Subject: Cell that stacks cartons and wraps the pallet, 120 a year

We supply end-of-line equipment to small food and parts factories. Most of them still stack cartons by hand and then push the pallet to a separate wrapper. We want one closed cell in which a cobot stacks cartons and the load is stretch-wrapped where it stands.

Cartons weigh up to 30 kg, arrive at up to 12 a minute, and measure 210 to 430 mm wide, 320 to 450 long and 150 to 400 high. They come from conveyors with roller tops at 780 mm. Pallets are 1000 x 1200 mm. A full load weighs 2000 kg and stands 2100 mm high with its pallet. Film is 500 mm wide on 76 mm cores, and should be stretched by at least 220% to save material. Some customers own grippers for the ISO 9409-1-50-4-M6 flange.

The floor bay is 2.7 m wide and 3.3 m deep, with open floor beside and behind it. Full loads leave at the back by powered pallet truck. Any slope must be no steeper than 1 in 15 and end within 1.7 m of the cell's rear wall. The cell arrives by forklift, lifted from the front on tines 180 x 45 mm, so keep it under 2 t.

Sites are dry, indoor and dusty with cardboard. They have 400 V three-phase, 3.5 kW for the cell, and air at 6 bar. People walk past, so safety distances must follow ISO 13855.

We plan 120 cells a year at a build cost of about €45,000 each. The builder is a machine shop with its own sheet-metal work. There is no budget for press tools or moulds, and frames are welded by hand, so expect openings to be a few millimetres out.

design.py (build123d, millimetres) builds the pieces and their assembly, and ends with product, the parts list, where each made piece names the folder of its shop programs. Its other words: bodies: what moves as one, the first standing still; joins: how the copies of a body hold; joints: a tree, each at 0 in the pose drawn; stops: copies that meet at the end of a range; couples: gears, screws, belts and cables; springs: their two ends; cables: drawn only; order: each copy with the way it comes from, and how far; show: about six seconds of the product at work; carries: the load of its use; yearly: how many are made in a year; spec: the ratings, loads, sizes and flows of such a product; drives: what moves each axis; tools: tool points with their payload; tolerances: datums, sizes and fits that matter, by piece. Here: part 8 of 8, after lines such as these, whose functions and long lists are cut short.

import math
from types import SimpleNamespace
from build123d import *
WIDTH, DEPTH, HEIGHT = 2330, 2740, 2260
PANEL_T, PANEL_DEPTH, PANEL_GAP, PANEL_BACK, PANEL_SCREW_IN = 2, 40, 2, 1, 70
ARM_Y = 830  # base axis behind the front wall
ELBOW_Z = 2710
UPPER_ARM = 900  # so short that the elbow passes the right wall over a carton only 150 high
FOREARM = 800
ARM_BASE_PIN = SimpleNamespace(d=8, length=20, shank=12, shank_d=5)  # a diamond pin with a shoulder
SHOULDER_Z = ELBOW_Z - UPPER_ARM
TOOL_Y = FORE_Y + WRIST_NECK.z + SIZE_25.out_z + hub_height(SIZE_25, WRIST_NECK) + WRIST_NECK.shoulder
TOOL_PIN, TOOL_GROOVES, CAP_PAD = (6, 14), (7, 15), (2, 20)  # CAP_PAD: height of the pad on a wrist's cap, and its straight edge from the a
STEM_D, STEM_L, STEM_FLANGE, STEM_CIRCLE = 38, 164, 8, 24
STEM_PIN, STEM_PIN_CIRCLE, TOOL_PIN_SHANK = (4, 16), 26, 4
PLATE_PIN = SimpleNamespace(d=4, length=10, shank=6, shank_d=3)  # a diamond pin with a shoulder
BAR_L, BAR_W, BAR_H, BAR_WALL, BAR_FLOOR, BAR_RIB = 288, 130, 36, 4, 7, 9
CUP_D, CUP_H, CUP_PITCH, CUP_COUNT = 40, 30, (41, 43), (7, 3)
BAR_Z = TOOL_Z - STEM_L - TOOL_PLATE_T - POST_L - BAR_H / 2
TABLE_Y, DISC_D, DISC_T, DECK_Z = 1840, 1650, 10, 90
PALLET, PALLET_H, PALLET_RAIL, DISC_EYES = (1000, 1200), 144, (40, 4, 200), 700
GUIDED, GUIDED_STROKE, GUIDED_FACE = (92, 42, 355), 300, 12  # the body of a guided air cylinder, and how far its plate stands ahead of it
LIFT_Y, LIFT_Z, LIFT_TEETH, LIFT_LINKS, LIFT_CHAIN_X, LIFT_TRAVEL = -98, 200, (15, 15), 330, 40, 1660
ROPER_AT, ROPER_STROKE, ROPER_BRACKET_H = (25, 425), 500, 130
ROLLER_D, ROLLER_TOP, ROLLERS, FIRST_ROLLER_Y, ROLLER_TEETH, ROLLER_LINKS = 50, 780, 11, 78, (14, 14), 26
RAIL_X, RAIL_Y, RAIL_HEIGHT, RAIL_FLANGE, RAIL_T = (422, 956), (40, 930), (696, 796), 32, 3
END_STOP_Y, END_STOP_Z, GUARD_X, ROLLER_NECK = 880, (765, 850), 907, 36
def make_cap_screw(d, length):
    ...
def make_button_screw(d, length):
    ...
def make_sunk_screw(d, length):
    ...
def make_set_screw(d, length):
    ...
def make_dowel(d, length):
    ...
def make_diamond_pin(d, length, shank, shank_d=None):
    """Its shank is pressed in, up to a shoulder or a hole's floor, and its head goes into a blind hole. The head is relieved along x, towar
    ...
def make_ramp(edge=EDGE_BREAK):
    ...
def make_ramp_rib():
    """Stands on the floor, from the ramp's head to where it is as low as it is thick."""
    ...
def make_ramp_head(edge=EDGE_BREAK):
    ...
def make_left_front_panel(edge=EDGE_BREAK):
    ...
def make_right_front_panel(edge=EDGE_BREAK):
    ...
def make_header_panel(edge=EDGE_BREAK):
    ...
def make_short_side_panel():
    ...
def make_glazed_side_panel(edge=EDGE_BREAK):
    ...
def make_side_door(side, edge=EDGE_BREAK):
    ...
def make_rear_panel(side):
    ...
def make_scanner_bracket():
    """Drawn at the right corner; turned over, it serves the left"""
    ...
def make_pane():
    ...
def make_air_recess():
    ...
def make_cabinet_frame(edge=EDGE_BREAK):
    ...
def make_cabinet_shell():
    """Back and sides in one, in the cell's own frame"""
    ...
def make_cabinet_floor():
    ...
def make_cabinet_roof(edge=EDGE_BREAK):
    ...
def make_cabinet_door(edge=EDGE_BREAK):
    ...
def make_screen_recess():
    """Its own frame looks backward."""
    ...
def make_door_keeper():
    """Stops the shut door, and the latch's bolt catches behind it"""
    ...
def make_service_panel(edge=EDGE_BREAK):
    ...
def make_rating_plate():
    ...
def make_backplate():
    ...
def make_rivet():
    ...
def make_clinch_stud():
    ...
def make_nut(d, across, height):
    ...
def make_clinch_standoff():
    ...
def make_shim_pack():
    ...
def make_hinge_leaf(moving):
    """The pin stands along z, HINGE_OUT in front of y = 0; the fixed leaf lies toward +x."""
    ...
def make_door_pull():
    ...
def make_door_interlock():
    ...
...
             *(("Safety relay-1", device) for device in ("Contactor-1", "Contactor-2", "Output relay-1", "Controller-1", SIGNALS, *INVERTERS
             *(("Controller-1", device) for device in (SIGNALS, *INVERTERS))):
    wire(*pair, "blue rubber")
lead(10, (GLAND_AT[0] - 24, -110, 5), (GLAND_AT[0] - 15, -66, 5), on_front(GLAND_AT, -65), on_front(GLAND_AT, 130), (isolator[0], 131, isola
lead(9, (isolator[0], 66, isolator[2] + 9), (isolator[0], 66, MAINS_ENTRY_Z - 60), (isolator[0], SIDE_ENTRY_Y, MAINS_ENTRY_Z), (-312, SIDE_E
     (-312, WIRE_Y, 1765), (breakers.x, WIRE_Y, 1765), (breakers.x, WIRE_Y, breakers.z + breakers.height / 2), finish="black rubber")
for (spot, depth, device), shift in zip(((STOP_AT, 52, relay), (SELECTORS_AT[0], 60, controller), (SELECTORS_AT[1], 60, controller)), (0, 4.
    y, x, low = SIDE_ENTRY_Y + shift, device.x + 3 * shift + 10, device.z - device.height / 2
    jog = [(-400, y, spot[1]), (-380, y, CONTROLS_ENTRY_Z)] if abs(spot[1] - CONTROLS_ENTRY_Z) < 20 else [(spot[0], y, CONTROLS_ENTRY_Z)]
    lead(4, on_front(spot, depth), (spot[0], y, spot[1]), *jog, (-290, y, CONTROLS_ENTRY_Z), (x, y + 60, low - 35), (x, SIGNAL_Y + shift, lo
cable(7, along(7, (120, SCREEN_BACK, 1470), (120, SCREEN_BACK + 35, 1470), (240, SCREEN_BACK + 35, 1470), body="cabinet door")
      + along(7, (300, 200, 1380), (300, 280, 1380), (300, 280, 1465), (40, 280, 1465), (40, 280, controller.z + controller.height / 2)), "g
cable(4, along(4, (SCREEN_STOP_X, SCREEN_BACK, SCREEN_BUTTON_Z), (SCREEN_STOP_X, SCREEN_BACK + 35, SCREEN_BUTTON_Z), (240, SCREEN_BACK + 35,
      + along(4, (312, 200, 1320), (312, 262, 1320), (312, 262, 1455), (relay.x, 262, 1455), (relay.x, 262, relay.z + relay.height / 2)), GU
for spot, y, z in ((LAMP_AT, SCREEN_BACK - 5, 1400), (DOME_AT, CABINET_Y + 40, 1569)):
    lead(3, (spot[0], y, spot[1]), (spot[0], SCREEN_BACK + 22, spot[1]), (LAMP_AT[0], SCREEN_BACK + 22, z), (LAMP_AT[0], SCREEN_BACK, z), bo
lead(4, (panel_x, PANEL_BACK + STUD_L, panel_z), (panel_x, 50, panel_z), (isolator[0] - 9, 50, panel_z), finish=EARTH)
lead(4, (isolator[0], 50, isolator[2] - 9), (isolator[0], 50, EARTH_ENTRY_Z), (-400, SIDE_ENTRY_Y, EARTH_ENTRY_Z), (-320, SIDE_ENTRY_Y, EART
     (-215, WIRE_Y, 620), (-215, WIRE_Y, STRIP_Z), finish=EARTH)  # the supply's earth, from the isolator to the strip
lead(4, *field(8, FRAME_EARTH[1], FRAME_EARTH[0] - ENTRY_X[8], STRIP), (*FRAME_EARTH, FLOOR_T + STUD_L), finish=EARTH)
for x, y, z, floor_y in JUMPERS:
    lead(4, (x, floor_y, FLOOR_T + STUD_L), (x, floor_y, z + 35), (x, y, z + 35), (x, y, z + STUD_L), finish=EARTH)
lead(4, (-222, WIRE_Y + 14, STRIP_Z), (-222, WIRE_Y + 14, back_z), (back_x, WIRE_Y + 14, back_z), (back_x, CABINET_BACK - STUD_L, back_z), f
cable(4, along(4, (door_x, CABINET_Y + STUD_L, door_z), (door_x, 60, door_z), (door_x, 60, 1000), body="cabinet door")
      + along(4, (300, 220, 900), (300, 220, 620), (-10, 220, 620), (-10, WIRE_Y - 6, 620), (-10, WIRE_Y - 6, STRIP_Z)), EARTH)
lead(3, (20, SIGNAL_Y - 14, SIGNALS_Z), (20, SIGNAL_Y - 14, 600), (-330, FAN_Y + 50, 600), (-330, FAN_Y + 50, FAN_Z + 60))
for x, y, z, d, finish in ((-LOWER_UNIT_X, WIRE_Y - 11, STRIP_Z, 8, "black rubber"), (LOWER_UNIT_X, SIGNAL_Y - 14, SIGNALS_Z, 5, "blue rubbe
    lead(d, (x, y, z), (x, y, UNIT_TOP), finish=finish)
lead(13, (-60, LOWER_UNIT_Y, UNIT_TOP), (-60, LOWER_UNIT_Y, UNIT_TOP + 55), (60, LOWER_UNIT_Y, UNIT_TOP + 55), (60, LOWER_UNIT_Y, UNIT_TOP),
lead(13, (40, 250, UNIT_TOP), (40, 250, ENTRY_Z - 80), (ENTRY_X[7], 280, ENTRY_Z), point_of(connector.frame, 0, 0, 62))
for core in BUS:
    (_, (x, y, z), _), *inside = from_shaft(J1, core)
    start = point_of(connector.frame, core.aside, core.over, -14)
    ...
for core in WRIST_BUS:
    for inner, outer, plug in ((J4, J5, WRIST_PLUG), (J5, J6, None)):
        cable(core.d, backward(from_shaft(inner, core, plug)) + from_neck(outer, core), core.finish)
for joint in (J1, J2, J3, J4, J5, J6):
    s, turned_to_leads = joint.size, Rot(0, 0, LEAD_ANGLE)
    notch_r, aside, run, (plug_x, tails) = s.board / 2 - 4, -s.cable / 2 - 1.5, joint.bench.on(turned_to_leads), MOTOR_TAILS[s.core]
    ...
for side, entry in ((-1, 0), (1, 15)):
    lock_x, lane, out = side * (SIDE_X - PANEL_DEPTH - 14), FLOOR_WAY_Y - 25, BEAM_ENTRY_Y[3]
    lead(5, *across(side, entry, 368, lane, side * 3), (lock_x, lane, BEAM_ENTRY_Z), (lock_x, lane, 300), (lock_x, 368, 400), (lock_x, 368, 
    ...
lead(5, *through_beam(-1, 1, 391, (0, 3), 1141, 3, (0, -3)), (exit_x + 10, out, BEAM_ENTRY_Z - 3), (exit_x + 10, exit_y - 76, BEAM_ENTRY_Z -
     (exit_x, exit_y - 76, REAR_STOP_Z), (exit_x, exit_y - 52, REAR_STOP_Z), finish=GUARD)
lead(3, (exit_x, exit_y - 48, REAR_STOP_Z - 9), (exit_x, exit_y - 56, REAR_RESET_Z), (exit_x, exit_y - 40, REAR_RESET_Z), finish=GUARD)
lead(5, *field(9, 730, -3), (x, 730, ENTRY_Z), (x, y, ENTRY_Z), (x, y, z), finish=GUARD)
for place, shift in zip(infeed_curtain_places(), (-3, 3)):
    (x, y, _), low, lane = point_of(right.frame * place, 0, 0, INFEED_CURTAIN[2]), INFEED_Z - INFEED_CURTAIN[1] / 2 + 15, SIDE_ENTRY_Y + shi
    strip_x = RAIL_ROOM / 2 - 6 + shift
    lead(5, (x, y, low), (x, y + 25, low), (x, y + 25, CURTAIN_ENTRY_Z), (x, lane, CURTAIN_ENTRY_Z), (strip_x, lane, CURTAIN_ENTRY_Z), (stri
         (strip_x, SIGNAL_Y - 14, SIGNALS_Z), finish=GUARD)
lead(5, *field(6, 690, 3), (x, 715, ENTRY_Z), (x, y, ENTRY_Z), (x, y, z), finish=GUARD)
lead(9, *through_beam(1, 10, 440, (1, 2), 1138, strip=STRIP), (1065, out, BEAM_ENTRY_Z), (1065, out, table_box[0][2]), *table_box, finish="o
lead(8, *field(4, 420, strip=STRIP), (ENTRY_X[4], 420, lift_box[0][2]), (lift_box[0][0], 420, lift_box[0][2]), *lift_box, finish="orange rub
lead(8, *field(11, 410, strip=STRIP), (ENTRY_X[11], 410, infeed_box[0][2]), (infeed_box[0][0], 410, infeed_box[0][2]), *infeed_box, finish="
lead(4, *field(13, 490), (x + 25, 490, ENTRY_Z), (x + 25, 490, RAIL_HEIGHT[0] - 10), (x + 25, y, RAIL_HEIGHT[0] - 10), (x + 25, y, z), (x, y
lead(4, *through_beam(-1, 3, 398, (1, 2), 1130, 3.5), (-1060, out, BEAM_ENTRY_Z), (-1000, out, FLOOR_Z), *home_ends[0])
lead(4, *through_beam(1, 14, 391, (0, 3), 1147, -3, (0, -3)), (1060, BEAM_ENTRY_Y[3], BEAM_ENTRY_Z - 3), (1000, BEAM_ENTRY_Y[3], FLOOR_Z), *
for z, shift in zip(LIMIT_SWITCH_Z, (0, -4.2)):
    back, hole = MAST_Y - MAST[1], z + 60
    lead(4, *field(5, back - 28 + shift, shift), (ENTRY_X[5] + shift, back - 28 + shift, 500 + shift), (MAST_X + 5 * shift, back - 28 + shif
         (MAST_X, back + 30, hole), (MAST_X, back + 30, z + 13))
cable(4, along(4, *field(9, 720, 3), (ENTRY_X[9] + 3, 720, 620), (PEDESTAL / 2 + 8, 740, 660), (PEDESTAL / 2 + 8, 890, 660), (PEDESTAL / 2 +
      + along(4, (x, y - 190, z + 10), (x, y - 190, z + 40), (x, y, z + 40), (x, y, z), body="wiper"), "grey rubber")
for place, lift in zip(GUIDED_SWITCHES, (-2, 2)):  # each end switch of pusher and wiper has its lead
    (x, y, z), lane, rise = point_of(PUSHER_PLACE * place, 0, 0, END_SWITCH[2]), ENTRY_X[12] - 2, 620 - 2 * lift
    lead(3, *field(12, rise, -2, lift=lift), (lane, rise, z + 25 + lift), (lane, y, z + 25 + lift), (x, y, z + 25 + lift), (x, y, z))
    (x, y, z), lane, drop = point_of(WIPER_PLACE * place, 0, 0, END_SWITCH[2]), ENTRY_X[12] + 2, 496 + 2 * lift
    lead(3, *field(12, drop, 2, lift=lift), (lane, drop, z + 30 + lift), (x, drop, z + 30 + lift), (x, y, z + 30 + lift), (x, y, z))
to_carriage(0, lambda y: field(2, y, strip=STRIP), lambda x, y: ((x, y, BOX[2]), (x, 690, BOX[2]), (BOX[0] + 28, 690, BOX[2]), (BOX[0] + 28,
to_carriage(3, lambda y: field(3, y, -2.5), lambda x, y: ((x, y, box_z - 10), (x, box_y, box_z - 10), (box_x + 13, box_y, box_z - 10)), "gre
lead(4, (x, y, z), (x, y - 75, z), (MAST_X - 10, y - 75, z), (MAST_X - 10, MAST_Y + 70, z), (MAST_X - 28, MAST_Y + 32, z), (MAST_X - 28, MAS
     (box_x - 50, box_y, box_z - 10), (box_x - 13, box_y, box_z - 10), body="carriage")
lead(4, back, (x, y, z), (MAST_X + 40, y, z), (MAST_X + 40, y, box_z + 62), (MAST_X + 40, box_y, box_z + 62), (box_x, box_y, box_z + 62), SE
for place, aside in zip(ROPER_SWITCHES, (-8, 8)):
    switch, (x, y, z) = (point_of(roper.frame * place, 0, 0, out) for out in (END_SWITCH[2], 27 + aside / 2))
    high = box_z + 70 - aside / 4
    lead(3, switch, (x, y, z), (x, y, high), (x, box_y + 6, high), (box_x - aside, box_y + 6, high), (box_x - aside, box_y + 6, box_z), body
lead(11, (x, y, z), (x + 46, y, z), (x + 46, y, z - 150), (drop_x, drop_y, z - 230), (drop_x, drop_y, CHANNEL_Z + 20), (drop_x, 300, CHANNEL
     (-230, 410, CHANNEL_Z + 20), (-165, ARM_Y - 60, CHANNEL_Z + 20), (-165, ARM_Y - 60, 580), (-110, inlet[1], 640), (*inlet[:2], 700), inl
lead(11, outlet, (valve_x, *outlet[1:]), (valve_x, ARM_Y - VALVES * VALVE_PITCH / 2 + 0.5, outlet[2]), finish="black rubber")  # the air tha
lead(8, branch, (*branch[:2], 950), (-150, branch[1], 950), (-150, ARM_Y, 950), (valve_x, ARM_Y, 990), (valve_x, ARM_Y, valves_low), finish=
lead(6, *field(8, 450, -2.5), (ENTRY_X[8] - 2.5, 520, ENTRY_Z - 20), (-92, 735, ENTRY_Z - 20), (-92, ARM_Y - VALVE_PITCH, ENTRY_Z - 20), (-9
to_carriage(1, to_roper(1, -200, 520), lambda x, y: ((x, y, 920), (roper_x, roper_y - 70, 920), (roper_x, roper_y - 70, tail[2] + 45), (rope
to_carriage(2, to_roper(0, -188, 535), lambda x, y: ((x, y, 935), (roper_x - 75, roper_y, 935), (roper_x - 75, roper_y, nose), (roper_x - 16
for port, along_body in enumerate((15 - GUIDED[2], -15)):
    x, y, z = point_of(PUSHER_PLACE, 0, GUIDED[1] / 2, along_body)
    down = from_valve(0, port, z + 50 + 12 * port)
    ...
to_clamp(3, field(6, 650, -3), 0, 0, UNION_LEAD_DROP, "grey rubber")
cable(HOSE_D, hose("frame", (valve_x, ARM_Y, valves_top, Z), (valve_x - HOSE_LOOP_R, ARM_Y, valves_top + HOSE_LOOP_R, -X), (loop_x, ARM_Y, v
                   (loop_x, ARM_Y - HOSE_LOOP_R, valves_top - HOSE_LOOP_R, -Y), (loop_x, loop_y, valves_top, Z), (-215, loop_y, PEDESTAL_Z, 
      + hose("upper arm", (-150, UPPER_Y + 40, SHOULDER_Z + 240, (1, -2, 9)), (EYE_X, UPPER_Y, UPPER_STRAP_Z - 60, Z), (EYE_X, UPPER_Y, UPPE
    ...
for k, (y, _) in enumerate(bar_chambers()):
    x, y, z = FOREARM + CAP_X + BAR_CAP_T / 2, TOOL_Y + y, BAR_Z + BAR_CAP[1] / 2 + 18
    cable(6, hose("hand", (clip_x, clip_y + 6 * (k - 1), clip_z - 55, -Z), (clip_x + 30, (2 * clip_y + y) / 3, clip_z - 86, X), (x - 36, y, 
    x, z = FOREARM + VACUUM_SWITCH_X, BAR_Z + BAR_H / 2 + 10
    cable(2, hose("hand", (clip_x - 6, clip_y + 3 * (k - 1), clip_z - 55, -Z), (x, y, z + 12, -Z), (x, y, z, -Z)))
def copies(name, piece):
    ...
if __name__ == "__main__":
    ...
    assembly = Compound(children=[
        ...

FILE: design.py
        *copies("Forearm strap eye", make_hose_eye()),  # Forearm strap eye
        *copies("Gripper stem", make_gripper_stem()),  # Gripper stem
        *copies("Stem clip", make_stem_clip()),  # Stem clip
        *copies("Gripper plate", make_gripper_plate()),  # Gripper plate
        *copies("Gripper bar", make_gripper_bar()),  # Gripper bar
        *copies("Bar gasket", make_bar_gasket()),  # Bar gasket
        *copies("Bar cap", make_bar_cap()),  # Bar cap
        *copies("Ported bar cap", make_bar_cap(ported=True)),  # Ported bar cap
        *copies("Ejector", make_ejector()),  # Ejector
        *copies("Ejector O ring", make_ejector_o_ring()),  # Ejector O ring
        *copies("Push in fitting", make_push_in_fitting(6, 10, 18)),  # Push in fitting
        *copies("Vacuum switch", make_vacuum_switch()),  # Vacuum switch
        *copies("Suction cup", make_suction_cup()),  # Suction cup
        *copies("Gripper post", make_gripper_post()),  # Gripper post
        *copies("Cabinet floor", make_cabinet_floor()),  # Cabinet floor
        *copies("Cabinet shell", make_cabinet_shell()),  # Cabinet shell
        *copies("Door keeper", make_door_keeper()),  # Door keeper
        *copies("Clinch standoff", make_clinch_standoff()),  # Clinch standoff
        *copies("Clinch stud", make_clinch_stud()),  # Clinch stud
        *copies("Nut M4", make_nut(4, 7, 3.2)),  # Nut M4
        *copies("Cabinet roof", make_cabinet_roof()),  # Cabinet roof
        *copies("Cabinet frame", make_cabinet_frame()),  # Cabinet frame
        *copies("Grommet", make_grommet(PANEL_T)),  # Grommet
        *copies("Fan", make_fan()),  # Fan
        *copies("Arm supply", make_lower_unit()),  # Arm supply
        *copies("Arm controller", make_lower_unit()),  # Arm controller
        *copies("Backplate", make_backplate()),  # Backplate
        *copies("Wiring duct", make_wiring_duct()),  # Wiring duct
        *copies("DIN rail", make_din_rail()),  # DIN rail
        *copies("Breakers", make_rail_device(*SWITCHGEAR["Breakers"][0])),  # Breakers
        *copies("Mains filter", make_rail_device(*SWITCHGEAR["Mains filter"][0])),  # Mains filter
        *copies("Contactor", make_rail_device(*SWITCHGEAR["Contactor"][0])),  # Contactor
        *copies("Control supply", make_rail_device(*SWITCHGEAR["Control supply"][0])),  # Control supply
        *copies("Safety relay", make_rail_device(*SWITCHGEAR["Safety relay"][0])),  # Safety relay
        *copies("Output relay", make_rail_device(*SWITCHGEAR["Output relay"][0])),  # Output relay
        *copies("Controller", make_rail_device(*SWITCHGEAR["Controller"][0])),  # Controller
        *copies("Fuse block", make_rail_device(*SWITCHGEAR["Fuse block"][0])),  # Fuse block
        *copies("Inverter", make_rail_device(*SWITCHGEAR["Inverter"][0])),  # Inverter
        *copies("Terminal strip", make_rail_device(*SWITCHGEAR["Terminal strip"][0])),  # Terminal strip
        *copies("Signal strip", make_rail_device(*SWITCHGEAR["Signal strip"][0])),  # Signal strip
        *copies("Cabinet door", make_cabinet_door()),  # Cabinet door
        *copies("Screen recess", make_screen_recess()),  # Screen recess
        *copies("Screen case", make_screen_case()),  # Screen case
        *copies("Screen glass", make_screen_glass()),  # Screen glass
        *copies("Screen stop", make_screen_stop()),  # Screen stop
        *copies("Screen pause button", make_screen_button()),  # Screen pause button
        *copies("Screen button", make_screen_button()),  # Screen button
        *copies("Power lamp", make_lamp(29, 14)),  # Power lamp
        *copies("Panel nut", make_nut(22, 27, 5)),  # Panel nut
        *copies("Antenna dome", make_lamp(46, 24)),  # Antenna dome
        *copies("Rating plate", make_rating_plate()),  # Rating plate
        *copies("Fixed leaf", make_hinge_leaf(moving=False)),  # Fixed leaf
        *copies("Moving leaf", make_hinge_leaf(moving=True)),  # Moving leaf
        *copies("Latch case", make_latch_case()),  # Latch case
        *copies("Latch bolt", make_latch_bolt()),  # Latch bolt
        *copies("Service panel", make_service_panel()),  # Service panel
        *copies("Header panel", make_header_panel()),  # Header panel
        *copies("Shim pack", make_shim_pack()),  # Shim pack
        *copies("Right front panel", make_right_front_panel()),  # Right front panel
        *copies("Left front panel", make_left_front_panel()),  # Left front panel
        *copies("Air recess", make_air_recess()),  # Air recess
        *copies("Pane", make_pane()),  # Pane
        *copies("Air unit body", make_air_unit_body()),  # Air unit body
        *copies("Air unit knob", make_air_unit_knob()),  # Air unit knob
        *copies("Air unit dial", make_air_unit_dial()),  # Air unit dial
        *copies("Air inlet", make_air_inlet()),  # Air inlet
        *copies("Air outlet", make_air_outlet()),  # Air outlet
        *copies("Stop collar", make_stop_collar()),  # Stop collar
        *copies("Stop head", make_stop_head()),  # Stop head
        *copies("Selector body", make_selector_body()),  # Selector body
        *copies("Selector knob", make_selector_knob()),  # Selector knob
        *copies("Isolator body", make_isolator_body()),  # Isolator body
        *copies("Isolator knob", make_isolator_knob()),  # Isolator knob
        *copies("Isolator tag", make_isolator_tag()),  # Isolator tag
        *copies("Cable gland", make_cable_gland()),  # Cable gland
        *copies("Blanking plug", make_blanking_plug()),  # Blanking plug
        *copies("Short side panel", make_short_side_panel()),  # Short side panel
        *copies("Reset button", make_lamp(29, 9)),  # Reset button
        *copies("Glazed side panel", make_glazed_side_panel()),  # Glazed side panel
        *copies("Rivet", make_rivet()),  # Rivet
        *copies("Door interlock", make_door_interlock()),  # Door interlock
        *copies("Left door", make_side_door(-1)),  # Left door
        *copies("Door pull", make_door_pull()),  # Door pull
        *copies("Door armature", make_door_armature()),  # Door armature
        *copies("Left rear panel", make_rear_panel(-1)),  # Left rear panel
        *copies("Light curtain", make_light_curtain()),  # Light curtain
        *copies("Light curtain cap", make_light_curtain_cap()),  # Light curtain cap
        *copies("Scanner", make_scanner()),  # Scanner
        *copies("Scanner bracket", make_scanner_bracket()),  # Scanner bracket
        *copies("Infeed curtain", make_infeed_curtain()),  # Infeed curtain
        *copies("Right door", make_side_door(1)),  # Right door
        *copies("Right rear panel", make_rear_panel(1)),  # Right rear panel
        *copies("Ramp", make_ramp()),  # Ramp
        *copies("Ramp rib", make_ramp_rib()),  # Ramp rib
        *copies("Ramp head", make_ramp_head()),  # Ramp head
        *copies("Pallet", make_pallet()),  # Pallet
        *copies("Film roll", make_film_roll()),  # Film roll
        *copies("Button screw M5x6", make_button_screw(5, 6)),  # Button screw M5x6
        *copies("Cap screw M8x25", make_cap_screw(8, 25)),  # Cap screw M8x25
        *copies("Cap screw M4x10", make_cap_screw(4, 10)),  # Cap screw M4x10
        *copies("Cap screw M8x20", make_cap_screw(8, 20)),  # Cap screw M8x20
        *copies("Cap screw M8x40", make_cap_screw(8, 40)),  # Cap screw M8x40
        *copies("Set screw M5x8", make_set_screw(5, 8)),  # Set screw M5x8
        *copies("Cap screw M5x10", make_cap_screw(5, 10)),  # Cap screw M5x10
        *copies("Cap screw M8x30", make_cap_screw(8, 30)),  # Cap screw M8x30
        *copies("Set screw M6x8", make_set_screw(6, 8)),  # Set screw M6x8
        *copies("Cap screw M8x120", make_cap_screw(8, 120)),  # Cap screw M8x120
        *copies("Cap screw M5x12", make_cap_screw(5, 12)),  # Cap screw M5x12
        *copies("Cap screw M8x12", make_cap_screw(8, 12)),  # Cap screw M8x12
        *copies("Sunk screw M10x20", make_sunk_screw(10, 20)),  # Sunk screw M10x20
        *copies("Cap screw M16x40", make_cap_screw(16, 40)),  # Cap screw M16x40
        *copies("Dowel 10x40", make_dowel(10, 40)),  # Dowel 10x40
        *copies("Cap screw M5x20", make_cap_screw(5, 20)),  # Cap screw M5x20
        *copies("Cap screw M5x50", make_cap_screw(5, 50)),  # Cap screw M5x50
        *copies("Sunk screw M6x16", make_sunk_screw(6, 16)),  # Sunk screw M6x16
        *copies("Cap screw M5x16", make_cap_screw(5, 16)),  # Cap screw M5x16
        *copies("Cap screw M4x12", make_cap_screw(4, 12)),  # Cap screw M4x12
        *copies("Cap screw M4x8", make_cap_screw(4, 8)),  # Cap screw M4x8
        *copies("Button screw M8x20", make_button_screw(8, 20)),  # Button screw M8x20
        *copies("Cap screw M10x25", make_cap_screw(10, 25)),  # Cap screw M10x25
        *copies("Set screw M6x5", make_set_screw(6, 5)),  # Set screw M6x5
        *copies("Cap screw M5x25", make_cap_screw(5, 25)),  # Cap screw M5x25
        *copies("Button screw M6x12", make_button_screw(6, 12)),  # Button screw M6x12

        *copies("Cap screw M6x120", make_cap_screw(6, 120)),  # Cap screw M6x120
        *copies("Cap screw M12x25", make_cap_screw(12, 25)),  # Cap screw M12x25
        *copies("Cap screw M10x30", make_cap_screw(10, 30)),  # Cap screw M10x30
        *copies("Cap screw M6x90", make_cap_screw(6, 90)),  # Cap screw M6x90
        *copies("Button screw M8x16", make_button_screw(8, 16)),  # Button screw M8x16
        *copies("Button screw M6x16", make_button_screw(6, 16)),  # Button screw M6x16
        *copies("Button screw M5x12", make_button_screw(5, 12)),  # Button screw M5x12
        *copies("Cap screw M4x16", make_cap_screw(4, 16)),  # Cap screw M4x16
        *copies("Cap screw M6x20", make_cap_screw(6, 20)),  # Cap screw M6x20
        *copies("Cap screw M8x80", make_cap_screw(8, 80)),  # Cap screw M8x80
        *copies("Diamond pin 6x12", make_diamond_pin(6, 12, 6)),  # Diamond pin 6x12
        *copies("Cap screw M10x40", make_cap_screw(10, 40)),  # Cap screw M10x40
        *copies("Cap screw M4x25", make_cap_screw(4, 25)),  # Cap screw M4x25
        *copies("Cap screw M4x30", make_cap_screw(4, 30)),  # Cap screw M4x30
        *copies("Button screw M3x6", make_button_screw(3, 6)),  # Button screw M3x6
        *copies("Button screw M3x12", make_button_screw(3, 12)),  # Button screw M3x12
        *copies("Cap screw M6x35", make_cap_screw(6, 35)),  # Cap screw M6x35
        *copies("Cap screw M4x20", make_cap_screw(4, 20)),  # Cap screw M4x20
        *copies("Diamond pin 4x8", make_diamond_pin(4, 8, 4)),  # Diamond pin 4x8
        *copies("Cap screw M3x20", make_cap_screw(3, 20)),  # Cap screw M3x20
        *copies("Cap screw M5x35", make_cap_screw(5, 35)),  # Cap screw M5x35
        *copies("Diamond pin 8x20", make_diamond_pin(**vars(ARM_BASE_PIN))),  # Diamond pin 8x20
        *copies("Cap screw M12x45", make_cap_screw(12, 45)),  # Cap screw M12x45
        *copies("Sunk screw M8x20", make_sunk_screw(8, 20)),  # Sunk screw M8x20
        *copies("Sunk screw M6x12", make_sunk_screw(6, 12)),  # Sunk screw M6x12
        *copies("Sunk screw M5x16", make_sunk_screw(5, 16)),  # Sunk screw M5x16
        *copies("Diamond pin 6x14", make_diamond_pin(*TOOL_PIN, STEM_FLANGE, TOOL_PIN_SHANK)),  # Diamond pin 6x14
        *copies("Diamond pin 4x10", make_diamond_pin(**vars(PLATE_PIN))),  # Diamond pin 4x10
        *copies("Dowel 4x16", make_dowel(4, 16)),  # Dowel 4x16
        *copies("Button screw M4x10", make_button_screw(4, 10)),  # Button screw M4x10
        *copies("Cap screw M6x40", make_cap_screw(6, 40)),  # Cap screw M6x40
        *copies("Cap screw M6x12", make_cap_screw(6, 12)),  # Cap screw M6x12
        *copies("Button screw M4x12", make_button_screw(4, 12)),  # Button screw M4x12
        *copies("Button screw M6x20", make_button_screw(6, 20)),  # Button screw M6x20
    ])


def over(x, y, z, turn=0):
    """The arm's angles that hold the cups level at a point, with the bar turned from the x axis."""
    aside = ARM_Y - TOOL_Y
    out, up = math.sqrt(x ** 2 + (y - ARM_Y) ** 2 - aside ** 2), z + ELBOW_Z - CUP_Z - SHOULDER_Z
    span = math.hypot(out, up)
    base = math.degrees(math.atan2(y - ARM_Y, x) + math.atan2(aside, out))
    shoulder = math.degrees(math.atan2(up, out) + math.acos((UPPER_ARM ** 2 + span ** 2 - FOREARM ** 2) / (2 * UPPER_ARM * span))) - 90
    elbow = math.degrees(math.acos((UPPER_ARM ** 2 + FOREARM ** 2 - span ** 2) / (2 * UPPER_ARM * FOREARM))) - 90
    return {name: round(angle, 1) for name, angle in (("base", base), ("shoulder", shoulder), ("elbow", elbow), ("roll", 0), ("pitch", shoulder + elbow), ("flange", base - turn))}


CUP_Z, CARTON = BAR_Z - BAR_H / 2 - CUP_H, (300, 400, 150)
PICK, PLACE = (GUARD_X - CARTON[0] / 2, END_STOP_Y - CARTON[1] / 2, ROLLER_TOP + CARTON[2]), (250, TABLE_Y - 300, DECK_Z + PALLET_H + CARTON[2])
PARKED = dict.fromkeys(("base", "shoulder", "elbow", "roll", "pitch", "flange"), 0)

product = {
    "name": "Palletizing and wrapping cell",
    "yearly": 120,
    "pieces": pieces,
    "bodies": bodies,
    "joins": joins,
    "joints": joints,
    "couples": couples,
    "stops": stops,
    "drives": drives,
    "tools": [{"on": "Gripper bar-1", "at": [FOREARM, TOOL_Y, CUP_Z], "payload_kg": 30}],
    "springs": springs,
    "cables": cables,
    "order": order,
    "tolerances": {"together": [["Pedestal pad", "Pedestal foot"]]},
    "carries": [{"on": [disc], "newtons": 19600}],
    "spec": {"size": [WIDTH, None, None], "grams": 1650000, "volts": 400, "watts": 3500},  # the mass is an estimate
    "show": [
        {"move": {**over(*PICK[:2], 1700), "infeed": 900}, "seconds": 1},
        {"move": {**over(*PICK), "pusher": GUARD_X - CARTON[0] - RAIL_X[0] + 2}, "seconds": 0.6},
        {"move": {**over(*PICK[:2], 1500), "pusher": 0}, "seconds": 0.5},
        {"move": over(*PLACE[:2], 1200, -90), "seconds": 1.1},
        {"move": over(*PLACE, -90), "seconds": 0.5},
        {"move": {**PARKED, "base": 80, "shoulder": -15, "roll": 40, "pitch": -30}, "seconds": 0.9},
        {"move": {**PARKED, "table": 360, "film lift": LIFT_TRAVEL - 100, "stretch": 3600, "film": 720, "dancer": 12}, "seconds": 1.6, "steady": True},
        {"move": {"table": 720, "film lift": 0, "stretch": 7200, "film": 1440, "roper": ROPER_STROKE, "film clamp": 180}, "seconds": 1.6, "steady": True},
        {"move": {"film clamp": 0, "wiper": GUIDED_STROKE}, "seconds": 0.6},
    ],
}
